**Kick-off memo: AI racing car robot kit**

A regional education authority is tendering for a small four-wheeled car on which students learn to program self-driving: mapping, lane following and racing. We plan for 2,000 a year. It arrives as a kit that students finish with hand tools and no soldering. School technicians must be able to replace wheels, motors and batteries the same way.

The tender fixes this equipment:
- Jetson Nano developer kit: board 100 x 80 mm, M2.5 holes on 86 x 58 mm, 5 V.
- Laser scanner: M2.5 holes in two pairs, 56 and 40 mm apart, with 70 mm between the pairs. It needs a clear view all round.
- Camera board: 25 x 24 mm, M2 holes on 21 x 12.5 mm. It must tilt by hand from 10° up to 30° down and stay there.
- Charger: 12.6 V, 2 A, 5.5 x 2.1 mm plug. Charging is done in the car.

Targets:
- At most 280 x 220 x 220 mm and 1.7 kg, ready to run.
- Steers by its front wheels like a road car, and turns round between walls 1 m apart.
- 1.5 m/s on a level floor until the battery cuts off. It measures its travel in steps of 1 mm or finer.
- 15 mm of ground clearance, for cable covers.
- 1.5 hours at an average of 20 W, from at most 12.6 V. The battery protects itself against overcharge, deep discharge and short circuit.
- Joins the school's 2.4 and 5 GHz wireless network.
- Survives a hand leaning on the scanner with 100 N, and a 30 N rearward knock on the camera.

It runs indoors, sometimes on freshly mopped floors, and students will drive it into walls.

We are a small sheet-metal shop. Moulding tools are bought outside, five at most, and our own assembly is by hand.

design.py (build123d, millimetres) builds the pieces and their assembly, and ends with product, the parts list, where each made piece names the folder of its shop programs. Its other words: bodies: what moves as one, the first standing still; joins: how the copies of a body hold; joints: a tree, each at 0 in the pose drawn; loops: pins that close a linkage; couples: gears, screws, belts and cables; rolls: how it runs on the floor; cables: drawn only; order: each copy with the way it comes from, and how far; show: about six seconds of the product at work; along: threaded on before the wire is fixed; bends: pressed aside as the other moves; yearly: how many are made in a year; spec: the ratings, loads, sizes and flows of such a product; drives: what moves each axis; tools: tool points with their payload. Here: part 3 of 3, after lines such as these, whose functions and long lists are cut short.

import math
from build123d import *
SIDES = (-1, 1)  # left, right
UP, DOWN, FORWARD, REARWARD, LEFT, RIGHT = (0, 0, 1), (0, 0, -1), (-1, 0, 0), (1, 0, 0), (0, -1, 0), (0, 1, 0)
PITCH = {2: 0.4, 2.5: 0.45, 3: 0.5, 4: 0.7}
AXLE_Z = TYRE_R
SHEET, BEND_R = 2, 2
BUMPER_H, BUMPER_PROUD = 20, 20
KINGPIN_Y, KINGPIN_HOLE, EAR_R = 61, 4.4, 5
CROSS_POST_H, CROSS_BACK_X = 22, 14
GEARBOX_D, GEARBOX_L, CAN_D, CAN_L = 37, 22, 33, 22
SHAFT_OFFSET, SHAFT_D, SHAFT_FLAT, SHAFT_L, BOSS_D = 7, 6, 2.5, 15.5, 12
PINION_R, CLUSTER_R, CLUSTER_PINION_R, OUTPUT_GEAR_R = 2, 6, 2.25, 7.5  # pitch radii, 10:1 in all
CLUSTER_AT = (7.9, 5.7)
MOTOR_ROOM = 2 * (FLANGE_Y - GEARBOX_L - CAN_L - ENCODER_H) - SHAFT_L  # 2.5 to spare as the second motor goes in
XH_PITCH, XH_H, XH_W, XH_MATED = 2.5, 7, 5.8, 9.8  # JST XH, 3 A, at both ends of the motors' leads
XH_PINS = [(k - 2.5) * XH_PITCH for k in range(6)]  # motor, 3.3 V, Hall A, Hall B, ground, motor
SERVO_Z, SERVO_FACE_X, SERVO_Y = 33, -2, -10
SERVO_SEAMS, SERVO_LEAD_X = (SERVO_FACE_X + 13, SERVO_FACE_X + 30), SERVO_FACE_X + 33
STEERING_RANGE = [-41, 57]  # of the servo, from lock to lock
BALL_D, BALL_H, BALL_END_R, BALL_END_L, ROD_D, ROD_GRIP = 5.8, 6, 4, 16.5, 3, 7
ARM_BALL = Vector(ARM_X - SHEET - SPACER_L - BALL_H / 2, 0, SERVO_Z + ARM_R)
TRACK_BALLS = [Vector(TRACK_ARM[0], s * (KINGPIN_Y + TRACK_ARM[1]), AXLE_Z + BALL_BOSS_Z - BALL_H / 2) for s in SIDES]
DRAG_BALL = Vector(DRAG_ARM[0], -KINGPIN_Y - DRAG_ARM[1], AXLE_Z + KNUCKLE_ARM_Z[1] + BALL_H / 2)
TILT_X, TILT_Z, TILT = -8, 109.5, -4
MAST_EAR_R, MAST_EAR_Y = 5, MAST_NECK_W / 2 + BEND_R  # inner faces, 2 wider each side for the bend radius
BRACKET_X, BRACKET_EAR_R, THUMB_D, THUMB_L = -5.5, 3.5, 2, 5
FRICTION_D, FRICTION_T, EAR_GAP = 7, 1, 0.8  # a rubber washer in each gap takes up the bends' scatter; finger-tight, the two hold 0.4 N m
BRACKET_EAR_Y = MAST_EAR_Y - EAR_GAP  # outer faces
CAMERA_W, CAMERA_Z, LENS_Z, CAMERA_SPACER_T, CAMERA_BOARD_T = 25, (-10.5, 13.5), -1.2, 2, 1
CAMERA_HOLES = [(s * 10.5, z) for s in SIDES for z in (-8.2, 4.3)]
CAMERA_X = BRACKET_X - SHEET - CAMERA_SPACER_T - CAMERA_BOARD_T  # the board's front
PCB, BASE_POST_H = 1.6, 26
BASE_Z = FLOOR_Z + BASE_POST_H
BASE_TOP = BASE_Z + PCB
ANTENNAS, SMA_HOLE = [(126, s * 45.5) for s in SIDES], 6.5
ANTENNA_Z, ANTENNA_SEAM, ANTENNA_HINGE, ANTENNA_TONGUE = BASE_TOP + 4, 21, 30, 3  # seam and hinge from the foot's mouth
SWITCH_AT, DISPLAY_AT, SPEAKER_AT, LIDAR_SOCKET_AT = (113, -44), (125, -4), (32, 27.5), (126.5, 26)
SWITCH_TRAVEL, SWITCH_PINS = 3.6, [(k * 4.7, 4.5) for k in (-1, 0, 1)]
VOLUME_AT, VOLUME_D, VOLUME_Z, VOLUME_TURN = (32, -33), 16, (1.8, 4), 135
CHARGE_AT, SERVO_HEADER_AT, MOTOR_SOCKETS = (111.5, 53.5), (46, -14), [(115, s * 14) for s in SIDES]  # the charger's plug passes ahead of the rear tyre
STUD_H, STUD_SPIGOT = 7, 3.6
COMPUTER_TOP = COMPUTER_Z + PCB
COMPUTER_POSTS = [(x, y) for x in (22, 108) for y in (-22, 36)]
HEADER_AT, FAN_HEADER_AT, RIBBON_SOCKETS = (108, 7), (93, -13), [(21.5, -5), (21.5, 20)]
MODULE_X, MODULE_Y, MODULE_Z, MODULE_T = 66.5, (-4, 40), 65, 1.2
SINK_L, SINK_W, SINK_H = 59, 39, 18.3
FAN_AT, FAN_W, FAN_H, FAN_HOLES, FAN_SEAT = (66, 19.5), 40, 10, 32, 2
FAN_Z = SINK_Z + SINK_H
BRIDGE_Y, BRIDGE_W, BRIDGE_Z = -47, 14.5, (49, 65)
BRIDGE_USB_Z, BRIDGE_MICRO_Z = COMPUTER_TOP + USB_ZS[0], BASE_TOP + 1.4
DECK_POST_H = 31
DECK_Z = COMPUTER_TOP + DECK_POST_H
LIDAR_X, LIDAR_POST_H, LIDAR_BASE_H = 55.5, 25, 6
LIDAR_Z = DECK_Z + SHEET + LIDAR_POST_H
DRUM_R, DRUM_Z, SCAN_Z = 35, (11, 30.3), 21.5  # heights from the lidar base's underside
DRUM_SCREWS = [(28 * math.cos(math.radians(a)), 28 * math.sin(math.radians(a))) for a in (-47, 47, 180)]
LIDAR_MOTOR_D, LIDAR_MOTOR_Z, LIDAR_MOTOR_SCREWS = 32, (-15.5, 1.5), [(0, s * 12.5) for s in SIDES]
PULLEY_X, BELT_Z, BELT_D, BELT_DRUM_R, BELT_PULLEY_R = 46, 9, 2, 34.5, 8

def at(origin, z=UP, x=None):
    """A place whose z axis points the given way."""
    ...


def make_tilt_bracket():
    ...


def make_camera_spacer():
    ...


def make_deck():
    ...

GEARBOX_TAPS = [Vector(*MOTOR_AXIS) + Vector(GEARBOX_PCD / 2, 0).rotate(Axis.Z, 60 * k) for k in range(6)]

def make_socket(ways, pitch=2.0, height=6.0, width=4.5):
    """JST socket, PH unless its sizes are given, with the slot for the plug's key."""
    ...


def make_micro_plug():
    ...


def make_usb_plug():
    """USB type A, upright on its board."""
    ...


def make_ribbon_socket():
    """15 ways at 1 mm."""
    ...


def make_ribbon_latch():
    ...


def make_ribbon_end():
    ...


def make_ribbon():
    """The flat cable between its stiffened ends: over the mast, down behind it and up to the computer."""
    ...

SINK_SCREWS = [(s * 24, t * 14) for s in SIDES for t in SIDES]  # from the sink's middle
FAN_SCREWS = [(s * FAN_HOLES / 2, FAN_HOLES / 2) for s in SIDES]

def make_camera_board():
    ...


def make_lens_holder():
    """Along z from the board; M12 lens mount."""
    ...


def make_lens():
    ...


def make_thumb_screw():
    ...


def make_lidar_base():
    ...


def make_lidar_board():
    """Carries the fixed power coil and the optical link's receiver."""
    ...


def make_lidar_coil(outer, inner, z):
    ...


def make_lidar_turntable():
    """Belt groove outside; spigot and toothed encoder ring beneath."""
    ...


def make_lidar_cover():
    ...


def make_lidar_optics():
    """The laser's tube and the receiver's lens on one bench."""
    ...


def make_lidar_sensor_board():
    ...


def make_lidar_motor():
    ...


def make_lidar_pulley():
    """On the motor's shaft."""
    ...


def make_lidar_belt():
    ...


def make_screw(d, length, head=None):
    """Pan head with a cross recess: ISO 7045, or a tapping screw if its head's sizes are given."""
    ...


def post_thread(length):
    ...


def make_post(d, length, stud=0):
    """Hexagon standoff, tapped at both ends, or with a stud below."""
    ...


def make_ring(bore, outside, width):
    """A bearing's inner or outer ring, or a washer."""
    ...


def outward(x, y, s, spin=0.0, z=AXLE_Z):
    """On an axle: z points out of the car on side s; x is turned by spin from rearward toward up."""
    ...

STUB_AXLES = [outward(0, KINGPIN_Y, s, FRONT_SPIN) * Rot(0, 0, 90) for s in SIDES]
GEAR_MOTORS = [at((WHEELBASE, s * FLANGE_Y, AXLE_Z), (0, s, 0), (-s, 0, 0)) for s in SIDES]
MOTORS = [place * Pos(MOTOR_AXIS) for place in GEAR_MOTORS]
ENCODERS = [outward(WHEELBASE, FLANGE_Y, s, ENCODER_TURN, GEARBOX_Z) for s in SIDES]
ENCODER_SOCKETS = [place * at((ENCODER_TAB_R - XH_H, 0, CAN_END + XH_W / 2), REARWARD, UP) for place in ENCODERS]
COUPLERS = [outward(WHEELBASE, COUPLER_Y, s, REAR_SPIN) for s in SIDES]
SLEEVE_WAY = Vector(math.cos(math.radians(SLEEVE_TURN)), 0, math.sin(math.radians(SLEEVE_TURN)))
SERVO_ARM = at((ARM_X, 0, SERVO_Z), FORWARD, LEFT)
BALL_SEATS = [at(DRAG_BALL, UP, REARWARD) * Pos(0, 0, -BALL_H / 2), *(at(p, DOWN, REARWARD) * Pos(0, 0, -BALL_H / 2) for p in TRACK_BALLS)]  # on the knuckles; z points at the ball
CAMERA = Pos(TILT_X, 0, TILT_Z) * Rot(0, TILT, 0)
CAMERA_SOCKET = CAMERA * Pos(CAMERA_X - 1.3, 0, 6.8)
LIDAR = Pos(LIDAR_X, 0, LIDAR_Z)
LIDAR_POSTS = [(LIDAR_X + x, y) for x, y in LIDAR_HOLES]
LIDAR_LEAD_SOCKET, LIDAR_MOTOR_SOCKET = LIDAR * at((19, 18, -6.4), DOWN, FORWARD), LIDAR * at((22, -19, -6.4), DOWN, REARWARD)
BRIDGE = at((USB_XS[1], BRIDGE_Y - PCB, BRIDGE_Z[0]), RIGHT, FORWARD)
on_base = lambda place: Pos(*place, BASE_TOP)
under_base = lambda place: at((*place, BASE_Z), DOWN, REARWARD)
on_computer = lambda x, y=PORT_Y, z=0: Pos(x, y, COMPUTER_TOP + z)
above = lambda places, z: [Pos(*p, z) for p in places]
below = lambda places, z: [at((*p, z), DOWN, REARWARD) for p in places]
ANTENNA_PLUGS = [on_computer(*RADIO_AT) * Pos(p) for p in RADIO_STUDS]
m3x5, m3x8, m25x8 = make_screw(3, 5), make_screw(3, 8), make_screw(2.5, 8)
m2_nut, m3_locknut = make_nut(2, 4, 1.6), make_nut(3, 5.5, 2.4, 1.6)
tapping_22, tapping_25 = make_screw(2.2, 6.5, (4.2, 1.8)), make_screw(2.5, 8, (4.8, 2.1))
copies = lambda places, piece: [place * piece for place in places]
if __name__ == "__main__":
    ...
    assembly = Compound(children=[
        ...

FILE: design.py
        BRIDGE * Pos(0, BRIDGE_USB_Z - BRIDGE_Z[0], PCB) * make_usb_plug(),  # USB plug-1
        BRIDGE * Pos(0, BRIDGE_MICRO_Z - BRIDGE_Z[0], PCB) * make_micro_plug(),  # Micro plug-1

        *copies(above(COMPUTER_POSTS, COMPUTER_TOP), make_post(2.5, DECK_POST_H, 6)),  # Deck post
        Pos(0, 0, DECK_Z) * make_deck(),  # Deck-1
        *copies(above(COMPUTER_POSTS, DECK_Z + SHEET), m25x8),  # Deck screw
        *copies(above(LIDAR_POSTS, DECK_Z + SHEET), make_post(2.5, LIDAR_POST_H)),  # Lidar post
        *copies(below(LIDAR_POSTS, DECK_Z), m25x8),  # Post screw
        *copies(above(LIDAR_POSTS, LIDAR_Z + LIDAR_BASE_H - 2.4), make_screw(2.5, 10)),  # Lidar screw
        LIDAR * make_lidar_base(),  # Lidar base-1
        LIDAR * make_lidar_board(),  # Lidar board-1
        LIDAR * make_lidar_coil(8.5, 6, (-5, 6)),  # Fixed coil-1
        LIDAR * make_lidar_coil(11, 9, (-1, 6)),  # Turning coil-1
        LIDAR * Pos(0, 0, -1.5) * make_ring(28.9, 37, 7),  # Lidar outer ring-1
        LIDAR * Pos(0, 0, -1.5) * make_ring(25, 28.8, 7),  # Lidar inner ring-1
        LIDAR * make_lidar_turntable(),  # Lidar turntable-1
        LIDAR * make_lidar_optics(),  # Lidar optics-1
        LIDAR * make_lidar_sensor_board(),  # Lidar sensor board-1
        LIDAR * make_lidar_cover(),  # Lidar cover-1
        *copies([LIDAR * Pos(*p, DRUM_Z[0] + 3) for p in DRUM_SCREWS], tapping_22),  # Cover screw
        LIDAR * Pos(PULLEY_X, 0, 0) * make_lidar_motor(),  # Lidar motor-1
        *copies([LIDAR * Pos(PULLEY_X + x, y, LIDAR_BASE_H - 1.8) for x, y in LIDAR_MOTOR_SCREWS], make_screw(2, 6)),  # Can screw
        LIDAR * Pos(PULLEY_X, 0, 0) * make_lidar_pulley(),  # Lidar pulley-1
        LIDAR * Pos(0, 0, BELT_Z) * make_lidar_belt(),  # Lidar belt-1
        LIDAR_LEAD_SOCKET * make_socket(6),  # Lidar lead socket-1
        LIDAR_MOTOR_SOCKET * make_socket(2),  # Lidar motor socket-1

        CAMERA * make_tilt_bracket(),  # Tilt bracket-1
        CAMERA * Plane.YZ.offset(CAMERA_X + CAMERA_BOARD_T).location * make_camera_spacer(),  # Camera spacer-1
        CAMERA * make_camera_board(),  # Camera board-1
        CAMERA * at((CAMERA_X, 0, LENS_Z), FORWARD, LEFT) * make_lens_holder(),  # Lens holder-1
        CAMERA * at((CAMERA_X, 0, LENS_Z), FORWARD, LEFT) * make_lens(),  # Lens-1
        CAMERA_SOCKET * make_ribbon_socket(),  # Camera socket-1
        CAMERA_SOCKET * make_ribbon_latch(),  # Camera latch-1
        *copies([CAMERA_SOCKET, on_computer(*RIBBON_SOCKETS[0])], make_ribbon_end()),  # Ribbon end
        Location() * make_ribbon(),  # Ribbon-1
        *copies([CAMERA * at((CAMERA_X, y, z), FORWARD) for y, z in CAMERA_HOLES], make_screw(2, 8)),  # Camera screw
        *copies([CAMERA * at((BRACKET_X, y, z), REARWARD, UP) for y, z in CAMERA_HOLES], m2_nut),  # Camera nut
        *copies([outward(TILT_X, BRACKET_EAR_Y, s, z=TILT_Z) for s in SIDES], make_ring(THUMB_D + 0.2, FRICTION_D, FRICTION_T)),  # Friction washer
        *copies([outward(TILT_X, MAST_EAR_Y + SHEET, s, z=TILT_Z) for s in SIDES], make_thumb_screw()),  # Thumb screw
    ])


# ---------------------------------------------------------------- the product

def named(piece, *numbers):
    return [f"{piece}-{k}" for k in numbers]


def thread(d, start, end, male=False, pitch=None):
    return {"male": male, "d": d, "pitch": pitch or PITCH[d], "from": list(start), "to": list(end)}


def made(name, material, finish, **more):
    return {name: {"folder": name.lower().replace(" ", "_"), "material": material, "finish": finish, **more}}


def bought(what, **parts):
    """The parts of one bought item: name=(finish, material, grams) or (finish, material, grams, threads)."""
    return {name.replace("_", " "): {"bought": what, "finish": p[0], "material": p[1], "grams": p[2], **({"threads": p[3]} if len(p) > 3 else {})} for name, p in parts.items()}


def standard(what, *names, **more):
    return {name: {"bought": what, **more} for name in names}


def post_threads(d, length, stud=0):
    return [thread(d, (0, 0, length), (0, 0, length - post_thread(length))), thread(d, (0, 0, 0), (0, 0, -stud if stud else post_thread(length)), male=bool(stud))]


def put(*names, way=UP, travel=60):
    return {"put": [n for item in names for n in ([item] if isinstance(item, str) else item)], "from": list(way), "travel": travel}


def first(*names):
    return {"put": put(*names)["put"]}


def hinge(name, on, moves, point, axis, **more):
    return {"name": name, "type": "hinge", "on": on, "moves": moves, "at": list(point), "axis": list(axis), **more}


def cable(d, finish, *stations):
    """Stations are (point, direction) on the frame."""
    return {"d": d, "finish": finish, "through": [["frame", list(p), list(Vector(way).normalized())] for p, way in stations]}


def in_sleeve(p, way, k):
    """The station of one of six cores that lie round a sleeve's middle."""
    return Vector(p) + Vector(way).cross(Vector(RIGHT)).normalized().rotate(Axis((0, 0, 0), way), 60 * k), way


def on_side(p, s):
    x, y, z = p
    return x, s * y, z


def point(place, *p):
    return (place * Pos(*p)).position


ALU, GREEN, BLACK, STEEL, WHITE = "aluminium 5052-H32", "#6fae45 anodised", "#1b1b1d plastic", "zinc steel", "#e9e6dc plastic"
TIN, BOARD, FOAM = "stainless steel", "#17181a plastic", "#2c2c2e rubber"
NAMES = ("left", "right")
GEAR_MOTOR = "gear motor 37-520, 12 V 5.5 W, spur gearbox 10:1, 740 rpm, Hall encoder 11 pulses"
COMPUTER = "Jetson Nano developer kit B01 less its module, 5 V 1 W, with M.2 radio card"
MODULE = "Jetson Nano module, 4 GB, 5 V 10 W, with heat sink"
FLAT_CABLE = "flat cable, 15 ways at 1 mm"
CELL_HOLDER = "holder for three 18650 cells, surface-mount"
SCANNER = "RPLIDAR A1 laser scanner with its motor, 5 V 2 W, 12 m"

PIECES = {
    **made("Chassis", ALU, GREEN), **made("Bumper plate", ALU, GREEN), **made("Mast", ALU, GREEN), **made("Servo arm", ALU, GREEN),
    **made("Tilt bracket", ALU, GREEN, threads=[thread(THUMB_D, (0, s * BRACKET_EAR_Y, 0), (0, s * (BRACKET_EAR_Y - SHEET), 0)) for s in SIDES]),
    **made("Servo mount", ALU, "#202022 anodised"), **made("Deck", ALU, "#202022 anodised"), **made("Camera spacer", "acrylic", "#a9e070 plastic"),
    **made("Bumper pad", "foam", FOAM), **made("Cell pad", "foam", FOAM), **made("Tyre insert", "foam", FOAM),
    **made("Rim", "ABS", "#1f6fe0 paint"),  # vacuum-metallised under a blue lacquer
    **made("Tyre", "rubber NR", "#262628 rubber"),
    **made("Left knuckle", "PA6-GF30", BLACK), **made("Right knuckle", "PA6-GF30", BLACK), **made("Motor sleeve", "PETG", "#dcf3bb plastic", flexible=True),
    **made("Coupler", "brass C360", "brass"), **made("Kingpin bush", "brass C360", "brass"), **made("Ball spacer", "brass C360", "brass"), **made("Nut bar", "brass C360", "brass"),
    **made("Stub axle", "free-cutting steel 11SMnPb30", STEEL), **made("Hex driver", "aluminium 6061-T6", "aluminium"),
    **made("Drag rod", "stainless steel 304", TIN), **made("Track rod", "stainless steel 304", TIN),
    **made("Base board", "FR4", BOARD), **made("USB bridge", "FR4", BOARD),

    # Screws that end in a metal spacer, insert, nut bar, gearbox or shaft go in with a removable thread locker, which is no piece here
    **standard("ISO7045 M3x8", "Bumper screw", "Cross screw", "Base screw", "Spline screw", "Mount screw", "Servo screw"), **standard("ISO7045 M3x5", "Motor screw"),
    **standard("ISO7045 M2.5x8", "Deck screw", "Post screw"), **standard("ISO7045 M2.5x10", "Lidar screw"),
    **standard("ISO7045 M3x12", "Left ball screw", "Right ball screw"), **standard("ISO7045 M3x16", "Arm ball screw"), **standard("INSERT M3x6", "Ball insert", finish="brass"),
    **standard("ISO7045 M2.5x12", "Fan screw"), **standard("ISO7045 M2x4", "Module screw"),
    **standard("ISO7045 M2x8", "Camera screw", finish="blackened steel"), **standard("ISO4032 M2", "Camera nut", finish="blackened steel"),
    **standard("TAPPING 2.5x8", "Kingpin screw"), **standard("ISO4032 M2", "Arm nut"), **standard("ISO4026 M2.5x3", "Set screw"),
    **standard("ISO10511 M4", "Wheel nut"), **standard("ISO10511 M3", "Ball nut", "Mount nut"), **standard("ISO2338 2x10", "Cross pin"),
    **standard("CELL 18650", "Cell", grams=46),  # ordered as 3 Ah cells that deliver the 9 A peak
    **bought("wafer head screw M2 x 6", Arm_screw=(STEEL, "steel", 0.2, [thread(2, (0, 0, 0), (0, 0, -6), male=True)])),
    **bought("pan head screw M4 x 8 with nylon locking patch", Wheel_screw=(STEEL, "steel", 1.6, [thread(4, (0, 0, 0), (0, 0, -8), male=True)])),
    **bought("ball bearing MR105ZZ, 5 x 10 x 4", Bearing_outer_ring=(STEEL, "steel", 0.8), Bearing_inner_ring=(STEEL, "steel", 0.4)),
    **bought("hexagon spacer M3 x 20", Bumper_post=("brass", "brass", 2.4, post_threads(3, BUMPER_H))),
    **bought("hexagon spacer M3 x 22", Cross_post=("brass", "brass", 2.7, post_threads(3, CROSS_POST_H))),
    **bought("hexagon spacer M3 x 26", Base_post=("brass", "brass", 3.3, post_threads(3, BASE_POST_H))),
    **bought("hexagon spacer M2.5 x 31 with stud", Deck_post=("brass", "brass", 4.9, post_threads(2.5, DECK_POST_H, 6))),
    **bought("hexagon spacer M2.5 x 25, black nylon", Lidar_post=(BLACK, "PA6", 0.5, post_threads(2.5, LIDAR_POST_H))),
    **bought("solder-on spacer M2.5 x 7, tinned", Solder_stud=(TIN, "brass", 1, [thread(2.5, (0, 0, STUD_H), (0, 0, -1.4))])),
    **bought("knurled thumb screw M2 x 5", Thumb_screw=(TIN, "stainless steel 303", 1, [thread(THUMB_D, (0, 0, 0), (0, 0, -THUMB_L), male=True)])),
    **bought("washer 2.2 x 7 x 1, NBR 70 Shore, self-adhesive", Friction_washer=("black rubber", "rubber NBR", 0.05)),
    # The rods' threads are tight in the nylon ends, which lock them; toe and centre are set by half turns of an end
    **bought("ball link M3 with 5.8 mm ball", Ball_end=(BLACK, "PA6", 0.4, [thread(3, (BALL_END_L, 0, 0), (BALL_END_L - ROD_GRIP - 1, 0, 0))]), Link_ball=("brass", "brass", 0.6)),

    **bought(GEAR_MOTOR, Gearbox=("aluminium", "zinc", 58, [thread(3, p, p + Vector(0, 0, -4.2)) for p in GEARBOX_TAPS]), Output_shaft=(STEEL, "steel", 11), Cluster_gear=(STEEL, "steel", 4),
             Motor_can=(STEEL, "steel", 30), Motor_magnet=("#3a3a3c plastic", "ferrite", 20), Motor_rotor=("copper", "steel", 35), Encoder_board=("#1d6b3c plastic", "FR4", 2.5), Encoder_socket=(WHITE, "PA6", 0.7)),
    **bought("servo MG996R, 6 V, 0.9 N m, with wheel", Servo=(BLACK, "ABS", 51), Servo_shaft=("brass", "brass", 2.5, [thread(3, (0, 0, 0), (0, 0, -6.5))]), Servo_wheel=(WHITE, "PA6", 1.2)),
    **bought(CELL_HOLDER, Cell_holder=(BLACK, "PP", 20)),
    "Cell contact": {"bought": CELL_HOLDER, "finish": TIN, "material": "spring steel", "grams": 0.5, "flexible": True},
    **bought("slide switch SS-12D06, 6 A", Main_switch=(TIN, "steel", 1.4), Switch_knob=(BLACK, "PA6", 0.2)),
    **bought("barrel socket 5.5 x 2.1, 12.6 V 2 A", Charging_socket=(BLACK, "PBT", 1.5)),
    **bought("shrouded pin header, 3 ways at 2.54, 3 A", Servo_header=(BLACK, "PBT", 0.4)), **bought("servo plug, 3 ways, keyed", Servo_plug=(BLACK, "PA6", 0.4)),
    **bought("JST XH socket, 6 ways, 3 A", Motor_socket=(WHITE, "PA6", 0.7)), **bought("JST PH socket, 6 ways, for the lidar", Lidar_socket=(WHITE, "PA6", 0.4)),
    **bought("JST PH plug, 6 ways", **{"Six-way plug": (WHITE, "PA6", 0.3)}), **bought("JST XH plug, 6 ways, 3 A", Motor_plug=(WHITE, "PA6", 0.6)),
    **bought("JST XH plug, 6 ways, 3 A, for the encoder", Encoder_plug=(WHITE, "PA6", 0.6)),
    **bought("fan plug, 4 ways", Fan_plug=(WHITE, "PA6", 0.4)), **bought("U.FL plug for 1.1 mm coaxial lead", Antenna_plug=("gold", "brass", 0.05)), **bought("microSD card, 64 GB", Memory_card=(WHITE, "ABS", 0.25)),
    **bought("thumbwheel potentiometer 16 x 2, 10 kohm, surface-mount", Volume_control=(TIN, "FR4", 0.4), Volume_wheel=(BLACK, "ABS", 0.5)),
    **bought("OLED display module 0.91 inch, 128 x 32, 3.3 V, four pins", Display=("#0c0d12 plastic", "glass", 2.5)), **bought("boxed speaker 25 x 18 with pins, 8 ohm 1.5 W", Speaker=(BLACK, "ABS", 4)),
    **bought("spring pin block, 2 x 3 at 2.54, 3 A a pin, surface-mount", Spring_pins=("gold", "brass", 0.6)), **bought("USB micro-B socket", Bridge_socket=(TIN, "steel", 0.3)),
    **bought("USB type A plug, upright", USB_plug=(TIN, "steel", 1.6)), **bought("USB micro-B plug, upright", Micro_plug=(TIN, "steel", 0.4)),
    **bought("SMA bulkhead socket", Antenna_socket=("gold", "brass", 3, [thread(6.35, (0, 0, 0), (0, 0, 9), True, 0.706)])),
    **bought("SMA nut with washer", Antenna_nut=("gold", "brass", 0.8, [thread(6.35, (0, 0, 0), (0, 0, 3), pitch=0.706)])),
    **bought("antenna 2.4 and 5 GHz, SMA, with friction hinge, at most 75 mm long", Antenna=("#2a2a2e plastic", "ABS", 3.5), Antenna_foot=("#2a2a2e plastic", "ABS", 4, [thread(6.35, (0, 0, 0), (0, 0, 5.5), pitch=0.706)])),

    **bought(COMPUTER, Carrier_board=(BOARD, "FR4", 32), Power_socket=(BLACK, "PBT", 1.5), Video_socket=(TIN, "steel", 6), HDMI_insert=(BLACK, "PBT", 0.5), DisplayPort_insert=(BLACK, "PBT", 0.5),
             USB_socket=(TIN, "steel", 4.5), USB_tongue=("#1668d8 plastic", "PBT", 0.2), Network_socket=(TIN, "steel", 3), Network_insert=(BLACK, "PBT", 2), Micro_socket=(TIN, "steel", 0.3),
             Header_pins=("gold", "brass", 1.6), Header_base=(BLACK, "PBT", 0.8), Ribbon_socket=(WHITE, "PA6", 0.4), Fan_socket=(WHITE, "PA6", 0.5), Module_socket=(BLACK, "PBT", 3),
             Ribbon_latch=(WHITE, "PA6", 0.1), Network_lamp=("#9bb52c plastic", "PC", 0.02), Button_header=(TIN, "brass", 0.8), Power_jumper=(BLACK, "PBT", 0.2), Radio_card=(TIN, "FR4", 3),
             Module_post=("brass", "brass", 0.6, [thread(2, (0, 0, MODULE_Z - COMPUTER_TOP), (0, 0, MODULE_Z - COMPUTER_TOP - 5))])),
    **bought(MODULE, Module=(BOARD, "FR4", 16), Heat_sink=("#151517 paint", "aluminium", 52, [thread(2.5, (x, y, SINK_H), (x, y, SINK_H - 5)) for x, y in FAN_SCREWS] + [thread(2, (x, y, -1), (x, y, 2.6)) for x, y in SINK_SCREWS]),
             Sink_screw=(STEEL, "steel", 0.2, [thread(2, (0, 0, 0), (0, 0, -4), male=True)])),
    **bought("fan 40 x 10 with brushless motor, 5 V 1 W", Fan_frame=(BLACK, "PBT", 9), Fan_rotor=("#2a2a2e plastic", "PBT", 5)),
    **bought(SCANNER, Lidar_base=("#242428 plastic", "ABS", 26), Lidar_board=("#1d6b3c plastic", "FR4", 10), Fixed_coil=("copper", "copper", 4), Turning_coil=("copper", "copper", 4),
             Lidar_outer_ring=(STEEL, "steel", 14), Lidar_inner_ring=(STEEL, "steel", 8), Lidar_turntable=("#242428 plastic", "ABS", 17), Lidar_optics=("#0c0c0e plastic", "PC", 16), Lidar_sensor_board=("#1d6b3c plastic", "FR4", 4),
             Lidar_cover=("#2a2a2e plastic", "ABS", 14), Cover_screw=("blackened steel", "steel", 0.3, [thread(2.2, (0, 0, 0), (0, 0, -6.5), True, -0.99)]), Can_screw=(STEEL, "steel", 0.2, [thread(2, (0, 0, 0), (0, 0, -6), male=True)]),
             Lidar_motor=(STEEL, "steel", 40, [thread(2, (x, y, LIDAR_MOTOR_Z[1]), (x, y, LIDAR_MOTOR_Z[1] - 4)) for x, y in LIDAR_MOTOR_SCREWS]), Lidar_pulley=("#242428 plastic", "acetal (POM)", 2),
             Lidar_belt=("black rubber", "rubber", 1), Lidar_lead_socket=(WHITE, "PA6", 0.4), Lidar_motor_socket=(WHITE, "PA6", 0.3)),
    **bought("camera IMX219, 8 megapixels, 160 degrees, 3.3 V", Camera_board=(BOARD, "FR4", 1.6), Lens_holder=(BLACK, "ABS", 3.5), Lens=("#10141c plastic", "glass", 0.6), Camera_socket=(WHITE, "PA6", 0.4), Camera_latch=("#45454a plastic", "PA6", 0.1)),
    **bought(FLAT_CABLE, Ribbon_end=("#2f8be6 plastic", "PET", 0.1)),
    "Ribbon": {"bought": FLAT_CABLE, "finish": "#f2f2ee plastic", "material": "PET", "grams": 1.2, "flexible": True},
}

wheel_parts = lambda k: [f"{piece}-{k}" for piece in ("Rim", "Tyre", "Tyre insert")]
pair = lambda k: (2 * k - 1, 2 * k)
LIDAR_HEAD = ["Lidar turntable-1", "Lidar inner ring-1", "Turning coil-1", "Lidar optics-1", "Lidar sensor board-1", "Lidar cover-1", *named("Cover screw", 1, 2, 3)]
CAMERA_UNIT = ["Camera board-1", "Lens holder-1", "Lens-1", "Camera socket-1", "Camera latch-1"]
BODIES = {
    "frame": ["Chassis-1"],
    "servo arm": ["Servo arm-1", "Servo shaft-1", "Servo wheel-1", "Spline screw-1", *named("Arm screw", 1, 2), *named("Arm nut", 1, 2), "Ball spacer-1", "Link ball-1", "Arm ball screw-1", "Ball nut-1"],
    "drag link": ["Drag rod-1", *named("Ball end", 1, 2)],
    "track rod": ["Track rod-1", *named("Ball end", 3, 4)],
    "lidar head": LIDAR_HEAD, "lidar pulley": ["Lidar pulley-1"], "fan": ["Fan rotor-1"], "switch knob": ["Switch knob-1"], "volume wheel": ["Volume wheel-1"],
    "camera": ["Tilt bracket-1", "Camera spacer-1", *CAMERA_UNIT, "Ribbon end-1", *named("Camera screw", 1, 2, 3, 4), *named("Camera nut", 1, 2, 3, 4), *named("Friction washer", 1, 2), *named("Thumb screw", 1, 2)],
}
JOINTS = [
    hinge("steering", "frame", "servo arm", SERVO_ARM.position, REARWARD, range=STEERING_RANGE),
    hinge("lidar", "frame", "lidar head", point(LIDAR, 0, 0, 2), UP),
    hinge("lidar motor", "frame", "lidar pulley", point(LIDAR, PULLEY_X, 0, 0), UP),
    hinge("fan", "frame", "fan", (*FAN_AT, FAN_Z + 4), UP),
    hinge("camera tilt", "frame", "camera", CAMERA.position, RIGHT, range=[-62, 96], holds_by=["Friction washer-1", "Mast-1"]),
    hinge("volume", "frame", "volume wheel", (*VOLUME_AT, BASE_TOP + VOLUME_Z[0]), UP, range=[-VOLUME_TURN, VOLUME_TURN], holds_by=["Volume control-1", "Volume wheel-1"]),
    {"name": "main switch", "type": "slide", "on": "frame", "moves": "switch knob", "at": [SWITCH_AT[0], SWITCH_AT[1] - 2.3, BASE_Z - 3.3], "axis": list(FORWARD), "range": [0, SWITCH_TRAVEL], "holds_by": ["Main switch-1", "Switch knob-1"]},
]
DRIVES = [
    {"joint": "steering", "by": ["Servo-1", "Servo shaft-1"], "rated": 0.3, "peak": 0.9, "speed": 350},
    {"joint": "lidar", "by": ["Lidar motor-1", "Lidar pulley-1"], "rated": 0.005, "peak": 0.02, "speed": 3600},
    {"joint": "fan", "by": ["Fan frame-1", "Fan rotor-1"], "rated": 0.0005, "peak": 0.001, "speed": 30000},
]
COUPLES = [{"follows": "lidar motor", "drive": "lidar", "between": ["Lidar pulley-1", "Lidar turntable-1"], "belt": "Lidar belt-1"}]
SOLDERED = ["Cell holder-1", "Main switch-1", "Charging socket-1", "Servo header-1", "Speaker-1", *named("Motor socket", 1, 2)], ["Lidar socket-1", "Display-1", "Spring pins-1", "Bridge socket-1", *named("Solder stud", 1, 2, 3, 4)]
CELL_CONTACTS = named("Cell contact", *range(1, 7))
ON_CARRIER = ["Power socket-1", "Video socket-1", *named("USB socket", 1, 2), "Network socket-1", "Micro socket-1", "Header pins-1", *named("Ribbon socket", 1, 2), "Fan socket-1",
              "Button header-1", "Power jumper-1", "Module socket-1", *named("Module post", 1, 2), "Radio card-1"]
JOINS = [
    *([part, "Base board-1", "solder"] for side in (*SOLDERED, CELL_CONTACTS, ["Volume control-1"]) for part in side),
    *([cell, "Cell holder-1", "snap"] for cell in named("Cell", 1, 2, 3)),
    *([part, "Carrier board-1", "solder"] for part in ON_CARRIER),  # of the radio card only socket and standoff are soldered: the card is plugged in and screwed down
    ["Lidar lead socket-1", "Lidar board-1", "solder"], ["Lidar motor socket-1", "Lidar board-1", "solder"], ["Camera socket-1", "Camera board-1", "solder"],
    ["USB plug-1", "USB bridge-1", "solder"], ["Micro plug-1", "USB bridge-1", "solder"],
    # Insulators and latches come pressed into their sockets
    ["HDMI insert-1", "Video socket-1", "press"], ["DisplayPort insert-1", "Video socket-1", "press"], ["Network insert-1", "Network socket-1", "press"], ["Header base-1", "Header pins-1", "press"],
    *([lamp, "Network insert-1", "press"] for lamp in named("Network lamp", 1, 2)), *([f"Ribbon latch-{k}", f"Ribbon socket-{k}", "press"] for k in (1, 2)), ["Camera latch-1", "Camera socket-1", "press"],
    # Plugs are held by their contacts' springs, the flat cable's ends by their sockets' latches; all come out by hand
    ["USB plug-1", "USB socket-2", "press"], ["Micro plug-1", "Bridge socket-1", "press"],
    ["Six-way plug-1", "Lidar socket-1", "press"], ["Six-way plug-2", "Lidar lead socket-1", "press"], ["Memory card-1", "Module-1", "press"],
    ["Servo plug-1", "Servo header-1", "press"], ["Fan plug-1", "Fan socket-1", "press"], ["Ribbon end-1", "Camera socket-1", "press"], ["Ribbon end-2", "Ribbon socket-1", "press"],
    ["Cell pad-1", "Chassis-1", "glue"], ["Bumper pad-1", "Bumper plate-1", "glue"], *([washer, "Tilt bracket-1", "glue"] for washer in named("Friction washer", 1, 2)),  # self-adhesive
    *([f"Tyre-{k}", f"Rim-{k}", "snap"] for k in (1, 2, 3, 4)),  # the beads are pulled over the rim's flanges and stay stretched on their keyed seats
]
for k, (s, side) in enumerate(zip(SIDES, NAMES), 1):
    balls = (1, 2) if s < 0 else (3,)
    BODIES[f"{side} knuckle"] = [f"{side.title()} knuckle-1", *named("Kingpin bush", *pair(k)), *named("Kingpin screw", *pair(k)), *named("Bearing outer ring", *pair(k)),
                                 *named("Ball insert", *balls), *named("Link ball", *(n + 1 for n in balls)), *named(f"{side.title()} ball screw", *range(1, len(balls) + 1))]
    BODIES[f"{side} front wheel"] = [*wheel_parts(k), f"Stub axle-{k}", f"Cross pin-{k}", f"Hex driver-{k}", f"Wheel nut-{k}", *named("Bearing inner ring", *pair(k))]
    BODIES[f"{side} rear wheel"] = [*wheel_parts(k + 2), f"Output shaft-{k}", f"Coupler-{k}", f"Wheel screw-{k}", *named("Set screw", *pair(k))]
    BODIES[f"{side} cluster gear"], BODIES[f"{side} rotor"] = [f"Cluster gear-{k}"], [f"Motor rotor-{k}"]
    BODIES[f"{side} antenna"] = [f"Antenna-{k}"]
    JOINTS += [
        hinge(f"{side} antenna", "frame", f"{side} antenna", (*ANTENNAS[k - 1], ANTENNA_Z + ANTENNA_HINGE), RIGHT, range=[0, 90], holds_by=[f"Antenna foot-{k}", f"Antenna-{k}"]),
        hinge(f"{side} kingpin", "frame", f"{side} knuckle", (0, s * KINGPIN_Y, AXLE_Z), UP, range=[-30, 30]),
        hinge(f"{side} front wheel", f"{side} knuckle", f"{side} front wheel", (0, s * KINGPIN_Y, AXLE_Z), LEFT),
        hinge(f"{side} drive", "frame", f"{side} rear wheel", GEAR_MOTORS[k - 1].position, LEFT),
        hinge(f"{side} cluster gear", "frame", f"{side} cluster gear", point(GEAR_MOTORS[k - 1], *CLUSTER_AT, -12), LEFT),
        hinge(f"{side} rotor", "frame", f"{side} rotor", point(MOTORS[k - 1], 0, 0, -GEARBOX_L), LEFT),
    ]
    DRIVES.append({"joint": f"{side} drive", "by": [f"Motor can-{k}", f"Motor rotor-{k}"], "rated": 0.1, "peak": 0.35, "speed": 4440})
    COUPLES += [
        {"follows": f"{side} cluster gear", "drive": f"{side} drive", "ratio": -OUTPUT_GEAR_R / CLUSTER_PINION_R, "between": [f"Cluster gear-{k}", f"Output shaft-{k}"], "unit": True},
        {"follows": f"{side} rotor", "drive": f"{side} cluster gear", "ratio": -CLUSTER_R / PINION_R, "between": [f"Motor rotor-{k}", f"Cluster gear-{k}"], "unit": True},
    ]
    JOINS += [[f"Encoder socket-{k}", f"Encoder board-{k}", "solder"], [f"Encoder plug-{k}", f"Encoder socket-{k}", "press"], ["Motor sleeve-1", f"Motor can-{k}", "snap"]]
    JOINS += [[f"Motor plug-{k}", f"Motor socket-{k}", "press"], [f"Antenna plug-{k}", "Radio card-1", "press"]]
    JOINS += [[insert, f"{side.title()} knuckle-1", "press"] for insert in named("Ball insert", *balls)]  # pressed in hot: the knurl melts its own grip
    JOINS += [[ring, f"{side.title()} knuckle-1", "press"] for ring in named("Bearing outer ring", *pair(k))]  # a push fit; shoulder, axle head and hex driver keep the bearings in
JOINTS += [
    {"name": "drag link", "type": "ball", "on": "servo arm", "moves": "drag link", "at": list(ARM_BALL), "axis": list(FORWARD), "range": {"tilt": [-15, 15], "lean": [-15, 15], "turn": [-80, 80]}},
    {"name": "track rod", "type": "ball", "on": "left knuckle", "moves": "track rod", "at": list(TRACK_BALLS[0]), "axis": list(UP), "range": {"tilt": [-15, 15], "lean": [-15, 15], "turn": [-40, 40]}},
]

SIX_CORES = ("#d8281e plastic", BLACK, "#e6c619 plastic", "#2e8b3d plastic", "#1668d8 plastic", WHITE)
MOTOR_LOOP = [((120.5, 12, 36), (0, -1, 0.1), (0, 0, 1.1)), ((126, 6, 39), (1, -0.2, 0.1), (0, 0.5, 1)), ((132, 5, 34.5), DOWN, (0.3, 1.1, 0)), ((124, 7, 30), (-1, 0.3, 0), (0, 1.1, 0)),
              ((117, 12, 31.5), (-0.7, 0.4, 0.6), (0, 1.8, 0))]  # right side: point, way, step from core to core; slack to plug each motor behind the car
FAN_LOOP = [((66, 43.5, 91), REARWARD), ((84, 43.5, 81), (1, 0, -0.7)), ((107, 42, 73), (1, -0.1, 0)), ((114, 33, 78), (0, -1, 0.3)), ((103, 4, 83), (-0.6, -1, 0.1)), ((90, -2.2, 85), FORWARD),
            ((70, -2.2, 90.5), FORWARD), ((57, -5.5, 84.5), (-0.2, -1, -0.5)), ((67, -11, 81.5), (1, -0.1, 0)), ((85, -12.5, 80), (1, 0, -0.3))]
LIDAR_SLEEVE = [((86, 23.5, 98.3), (1, 0.5, -0.05)), ((97, 27.5, 97), (1, 0.2, -0.1)), ((112, 28.5, 95.8), (1, 0, -0.15)), ((125, 27, 83), (0.2, -0.1, -1)), ((*LIDAR_SOCKET_AT, 68), DOWN)]

# Rails: the three cells give 9 to 12.6 V, 6 A and 9 A at the peak, through the 10 A fuse, the guard U2 and the main switch, which stops every drive.
#   The guard opens at 4.25 V or 2.5 V on any cell and at 12.5 A; a thermistor over the cells goes to the controller.
#   They are charged in place by an outside charger, 12.6 V 2 A, through J1, a diode, a cut-off at 45 C that works with the main switch off, the guard and the fuse.
#   VBAT 12.6 V: the H-bridges U3 and U14, each limited to 2.75 A; six-wire leads from J3 and J4, pin to like pin, with the encoders' 3.3 V and two signals each.
#   5 V, 5 A, converter U4: lidar and its motor by J5, six cores in one sleeve; USB hub, audio; and, through the ideal diode U15, which lets nothing flow back, the computer
#   by the spring pins J6, with the fan on its header and the camera on the 15-way Ribbon.
#   6 V, 3 A, converter U5: steering servo by J2, 2.5 A stalled, pulse from the controller U1.
#   3.3 V, 0.3 A, regulator U6: controller, flash, inertial sensor, current monitor, display, encoders.
CABLES = [
    *(cable(1.1, colour, ((SERVO_LEAD_X, 12.3, SERVO_Z + 1.2 * k), RIGHT), ((34 + 1.2 * k, 24, 30), (0.3, 1, -0.4)), ((27.5, 31 + 1.2 * k, 24), FORWARD), ((21, 28 + 1.2 * k, 33), UP), ((21, 14, 45.4 + 1.2 * k), LEFT), ((21, -28, 45.4 + 1.2 * k), LEFT),
            ((30, -36.5, 42 + 1.2 * k), (1, 0, -0.4)), ((44, -35.8, 34.5 + 1.2 * k), (1, 0, -0.4)), ((49, -29, 31.5 + 1.2 * k), (0, 1, -0.2)), ((47.5, -20 + 2.5 * k, 28.9), (-0.2, 1, 0)), ((SERVO_HEADER_AT[0], SERVO_HEADER_AT[1] + 2.54 * k, BASE_Z - 14), UP))
      for k, colour in ((-1, "#f08a1d plastic"), (0, "#d8281e plastic"), (1, "#5a2f1c plastic"))),
    *(cable(1, colour, (point(socket, 0, pin, XH_MATED), socket.z_axis.direction), *((on_side(Vector(p) - Vector(step) * s * pin / XH_PITCH, s), on_side(way, s)) for p, way, step in MOTOR_LOOP), (point(under_base(home), 0, pin, XH_MATED), UP))
      for s, socket, home in zip(SIDES, ENCODER_SOCKETS, MOTOR_SOCKETS) for pin, colour in zip(XH_PINS, SIX_CORES)),
    *(cable(1.1, colour, ((56.2 + 1.1 * k, FAN_AT[1] + FAN_W / 2 - 1.2, FAN_Z + 2), (0.2, 1, 0.4)), *(((x, y, z + 1.2 * k), way) for (x, y, z), way in FAN_LOOP),
            ((FAN_HEADER_AT[0] + 2.54 * k, FAN_HEADER_AT[1], COMPUTER_TOP + 13), DOWN))
      for k, colour in ((-1.5, "#e6c619 plastic"), (-0.5, "#e8432a plastic"), (0.5, BLACK), (1.5, BLACK))),
    cable(3.4, "#2a2a2e rubber", *LIDAR_SLEEVE),
    *(cable(0.9, colour, (point(LIDAR_LEAD_SOCKET, 0, 2 * k - 5, 7.5), (0.3, 0, -1)), *(in_sleeve(*station, k) for station in LIDAR_SLEEVE), (point(on_base(LIDAR_SOCKET_AT), 0, 2 * k - 5, 7.5), DOWN)) for k, colour in enumerate(SIX_CORES)),
    *(cable(1, colour, (point(LIDAR_MOTOR_SOCKET, 0, k, 6), (0.5, 0, -1)), ((90, -15 + k, 96), REARWARD), (point(LIDAR, PULLEY_X - 2, -11.5 + k, -17), (1, 0, 0.2))) for k, colour in ((-1, "#d8281e plastic"), (1, BLACK))),
    cable(1.1, BLACK, (point(ANTENNA_PLUGS[1], 4, 0, 1.3), REARWARD), ((103.2, 35, 61.5), RIGHT), ((102.5, 47.5, 54), (-0.1, 0.2, -1)), ((103.5, 47, 38), (0.3, 0, -1)), ((116, 45.5, 31), REARWARD), ((*ANTENNAS[1], BASE_Z - 8), UP)),
    cable(1.1, BLACK, (point(ANTENNA_PLUGS[0], 4, 0, 1.3), REARWARD), ((101, 22, 59.6), RIGHT), ((101.8, 38, 60.3), RIGHT), ((100.5, 46, 53), (0, 0.2, -1)), ((102, 44.5, 38), (0.3, -0.1, -1)),
          ((114, 42.5, 30.5), (1, -0.3, 0)), ((124, 28, 24.5), LEFT), ((124, -30, 24.5), LEFT), ((*ANTENNAS[0], BASE_Z - 8), UP)),
]

ORDER = [
    first("Chassis-1"),
    put("Servo mount-1"), put(named("Mount screw", 1, 2), way=DOWN, travel=10), put(named("Mount nut", 1, 2), travel=8),
    put("Servo-1", "Servo shaft-1"), put(named("Nut bar", 1, 2), travel=25), put(named("Servo screw", 1, 2, 3, 4), way=FORWARD, travel=15),
    put(named("Cross post", 1, 2, 3, 4), named("Base post", 1, 2, 3, 4)), put(named("Cross screw", 1, 2, 3, 4), named("Base screw", 1, 2, 3, 4), way=DOWN, travel=10),
]
for k, (s, side) in enumerate(zip(SIDES, NAMES), 1):
    inner, outer = ([f"Bearing outer ring-{n}", f"Bearing inner ring-{n}"] for n in pair(k))
    inserts = [put(f"Ball insert-{n}", way=BALL_SEATS[n - 1].z_axis.direction, travel=8) for n in ((1, 2) if s < 0 else (3,))]
    ORDER += [
        {"group": f"{side} knuckle", "steps": [first(f"{side.title()} knuckle-1"), *inserts, put(inner, way=(0, -s, 0), travel=10), put(outer, way=(0, s, 0), travel=10), put(f"Stub axle-{k}", way=(0, -s, 0), travel=35),
                                                put(f"Cross pin-{k}", way=STUB_AXLES[k - 1].x_axis.direction, travel=15), put(f"Hex driver-{k}", way=(0, s, 0), travel=20)]},
        put(f"@{side} knuckle"), put(f"Kingpin bush-{2 * k - 1}", way=DOWN, travel=5), put(f"Kingpin screw-{2 * k - 1}", way=DOWN, travel=12),
    ]
DRAG_WAY = (DRAG_BALL - ARM_BALL).normalized()
ORDER += [
    put("Mast-1", travel=30), put(named("Cross screw", 5, 6, 7, 8), travel=10), put(named("Kingpin bush", 2, 4), travel=5), put(named("Kingpin screw", 2, 4), travel=12),
    {"group": "drag link", "steps": [first("Drag rod-1"), put("Ball end-1", "Link ball-1", way=-DRAG_WAY, travel=12), put("Ball end-2", "Link ball-2", way=DRAG_WAY, travel=12),
                                     put("Arm ball screw-1", way=FORWARD, travel=20), put("Ball spacer-1", way=REARWARD, travel=12), put("Servo arm-1", way=REARWARD, travel=12), put("Ball nut-1", way=REARWARD, travel=8),
                                     put("Servo wheel-1", way=REARWARD, travel=10), put(named("Arm screw", 1, 2), way=FORWARD, travel=10), put(named("Arm nut", 1, 2), way=REARWARD, travel=5)]},
    put("@drag link", way=FORWARD), put("Spline screw-1", way=FORWARD, travel=20),
    {"group": "track rod", "steps": [first("Track rod-1"), put("Ball end-3", "Link ball-3", way=LEFT, travel=12), put("Ball end-4", "Link ball-4", way=RIGHT, travel=12)]},
    put("@track rod", way=FORWARD), put("Left ball screw-1", travel=15), put("Left ball screw-2", "Right ball screw-1", way=DOWN, travel=15),
    put(named("Bumper post", 1, 2, 3)), put(named("Bumper screw", 1, 2, 3), way=DOWN, travel=10), put("Bumper plate-1"), put(named("Bumper screw", 4, 5, 6), travel=10), put("Bumper pad-1", way=FORWARD, travel=30),
    put("Cell pad-1"),
    {"group": "base board", "steps": [
        first("Base board-1"), put(SOLDERED[1], travel=12), put(SOLDERED[0][2:], way=DOWN, travel=15), put("Main switch-1", "Switch knob-1", way=DOWN, travel=15),
        put("Volume control-1", "Volume wheel-1", travel=12), put("Cell holder-1", CELL_CONTACTS, way=DOWN, travel=25), put(named("Cell", 1, 2, 3), way=DOWN, travel=25),
        put("Servo plug-1", named("Motor plug", 1, 2), way=DOWN, travel=12)]},  # the servo's lead reaches the board where it lies beside the car; the motors' leads are still loose
    put("@base board"), put(named("Base screw", 5, 6, 7, 8), travel=10),
    {"group": "computer", "steps": [
        first("Carrier board-1", ON_CARRIER, "HDMI insert-1", "DisplayPort insert-1", named("USB tongue", 1, 2, 3, 4), "Network insert-1", named("Network lamp", 1, 2), "Header base-1", named("Ribbon latch", 1, 2)),
        put(named("Antenna plug", 1, 2), travel=10),
        {"put": ["Module-1", "Heat sink-1", *named("Sink screw", 1, 2, 3, 4)], "path": [[0, 2.5, 0], [0, 0, 30]]}, put(named("Module screw", 1, 2), travel=10), put("Memory card-1", way=RIGHT, travel=15),
        put("Fan frame-1", "Fan rotor-1", travel=15), put(named("Fan screw", 1, 2), travel=20), put("Fan plug-1", "Ribbon end-2", travel=15)]},
    put("@computer"), put(named("Deck post", 1, 2, 3, 4), travel=40),
    {"put": named("Antenna socket", 1, 2), "path": [[0, 0, -10], [60, 0, 0]]}, put(named("Antenna nut", 1, 2), travel=12),
]
for k, s in enumerate(SIDES, 1):
    out, unit = (0, s, 0), [f"{p}-{k}" for p in ("Gearbox", "Output shaft", "Cluster gear", "Motor can", "Motor magnet", "Motor rotor", "Encoder board", "Encoder socket")]
    ORDER += [  # each motor is plugged in the hand, and slides in from behind
        {"group": f"gear motor {k}", "steps": [first(unit), put(f"Encoder plug-{k}", way=ENCODERS[k - 1].x_axis.direction, travel=10)]},
        {"put": [f"@gear motor {k}"], "path": [[0, -s * (SHAFT_L + MOTOR_ROOM / 2), 0], [70, 0, 0]]},
        put(named("Motor screw", *range(4 * k - 3, 4 * k + 1)), way=out, travel=10),
        put(f"Coupler-{k}", way=out, travel=20), put(named("Set screw", *pair(k)), way=COUPLERS[k - 1].y_axis.direction, travel=10),
    ]
ORDER += [
    put("Motor sleeve-1", way=SLEEVE_WAY, travel=40),
    {"group": "bridge", "steps": [first("USB bridge-1"), put("USB plug-1", "Micro plug-1", way=RIGHT, travel=10)]}, put("@bridge", way=LEFT, travel=15),
    {"group": "deck", "steps": [first("Deck-1"), put(named("Lidar post", 1, 2, 3, 4), travel=30), put(named("Post screw", 1, 2, 3, 4), way=DOWN, travel=12)]},
    put("@deck"), put(named("Deck screw", 1, 2, 3, 4), travel=35),
    {"group": "lidar", "steps": [
        first("Lidar base-1", "Lidar board-1", "Fixed coil-1", "Lidar outer ring-1", LIDAR_HEAD, "Lidar motor-1", named("Can screw", 1, 2), "Lidar pulley-1", "Lidar belt-1", "Lidar lead socket-1", "Lidar motor socket-1"),
        put("Six-way plug-2", way=DOWN, travel=10)]},
    put("@lidar"), put(named("Lidar screw", 1, 2, 3, 4), travel=35), put("Six-way plug-1", travel=12),
    {"group": "camera", "steps": [
        first("Tilt bracket-1"), put("Friction washer-1", way=LEFT, travel=5), put("Friction washer-2", way=RIGHT, travel=5),
        put("Camera spacer-1", way=-CAMERA.x_axis.direction, travel=10), put(CAMERA_UNIT, way=-CAMERA.x_axis.direction, travel=10), put(named("Camera screw", 1, 2, 3, 4), way=-CAMERA.x_axis.direction, travel=20),
        put(named("Camera nut", 1, 2, 3, 4), way=CAMERA.x_axis.direction, travel=12), put("Ribbon end-1", way=CAMERA.z_axis.direction, travel=8)]},
    put("@camera", way=FORWARD, travel=25), put("Thumb screw-1", way=LEFT, travel=10), put("Thumb screw-2", way=RIGHT, travel=10),
    {"put": ["Ribbon-1"], "in_place": "threaded"},  # one piece with its stiffened ends: latched in the computer before the deck goes on, led up behind the mast, latched in the camera
]
for k, (s, fastener) in enumerate(zip(SIDES * 2, [*named("Wheel nut", 1, 2), *named("Wheel screw", 1, 2)]), 1):
    ORDER += [
        {"group": f"wheel {k}", "steps": [first(f"Tyre-{k}"), put(f"Tyre insert-{k}", way=(0, s, 0), travel=30), put(f"Rim-{k}", way=(0, s, 0), travel=30)]},
        put(f"@wheel {k}", way=(0, s, 0), travel=30), put(fastener, way=(0, s, 0), travel=25),
    ]
ORDER += [put(f"Antenna foot-{k}", f"Antenna-{k}", travel=15) for k in (1, 2)]

product = {
    "name": "AI racing car robot kit with lidar",
    "yearly": 2000,
    "pieces": PIECES, "bodies": BODIES, "joins": JOINS, "joints": JOINTS, "drives": DRIVES, "couples": COUPLES, "cables": CABLES, "order": ORDER,
    "loops": [
        {"between": ["drag link", "left knuckle"], "type": "ball", "at": list(DRAG_BALL), "axis": list(UP)},
        {"between": ["track rod", "right knuckle"], "type": "ball", "at": list(TRACK_BALLS[1]), "axis": list(UP)},
    ],
    # The flat cable's front end turns with the camera and its loop takes up the tilt; the camera's parts don't push it
    "bends": [["Ribbon-1", part] for part in ("Ribbon end-1", "Camera socket-1", "Camera latch-1", "Camera board-1", "Camera spacer-1", "Tilt bracket-1", "Lens holder-1")],
    "rolls": {"along": list(FORWARD), "wheels": [[joint, f"Tyre-{k}"] for k, joint in enumerate(("left front wheel", "right front wheel", "left drive", "right drive"), 1)]},
    "tools": [{"on": "Lens-1", "at": list(point(CAMERA, CAMERA_X - 15, 0, LENS_Z)), "payload_kg": 0}],  # the camera's eye; the car carries no load
    "show": [
        {"move": {"main switch": SWITCH_TRAVEL}, "seconds": 0.3},
        {"move": {"lidar": 360, "fan": 720}, "seconds": 1, "steady": True},
        {"move": {"roll": 120, "lidar": 900, "fan": 1800}, "seconds": 1.5, "steady": True},
        {"move": {"roll": 180, "steering": STEERING_RANGE[1], "lidar": 1260, "fan": 2520}, "seconds": 1, "steady": True},
        {"move": {"roll": 270, "steering": STEERING_RANGE[0], "lidar": 1800, "fan": 3600}, "seconds": 1.5, "steady": True},
        {"move": {"roll": 330, "steering": 0, "lidar": 2160, "fan": 4320}, "seconds": 1, "steady": True},
    ],
    "spec": {"size": [262, 192, 147], "grams": 1475, "volts": 12.6, "watts": 20, "run_hours": 1.5, "loads": [
        {"on": "Lidar cover-1", "newtons": 100, "way": list(DOWN)},  # a hand that leans on the car
        {"on": "Mast-1", "newtons": 30, "way": list(REARWARD), "at": [0, 0, TILT_Z]},  # a knock on the camera, twice what makes the car slide
        {"joint": "steering", "newton_metres": 0.9}, *({"joint": f"{side} drive", "newton_metres": 0.35} for side in NAMES),  # stalled drives
    ]},
}
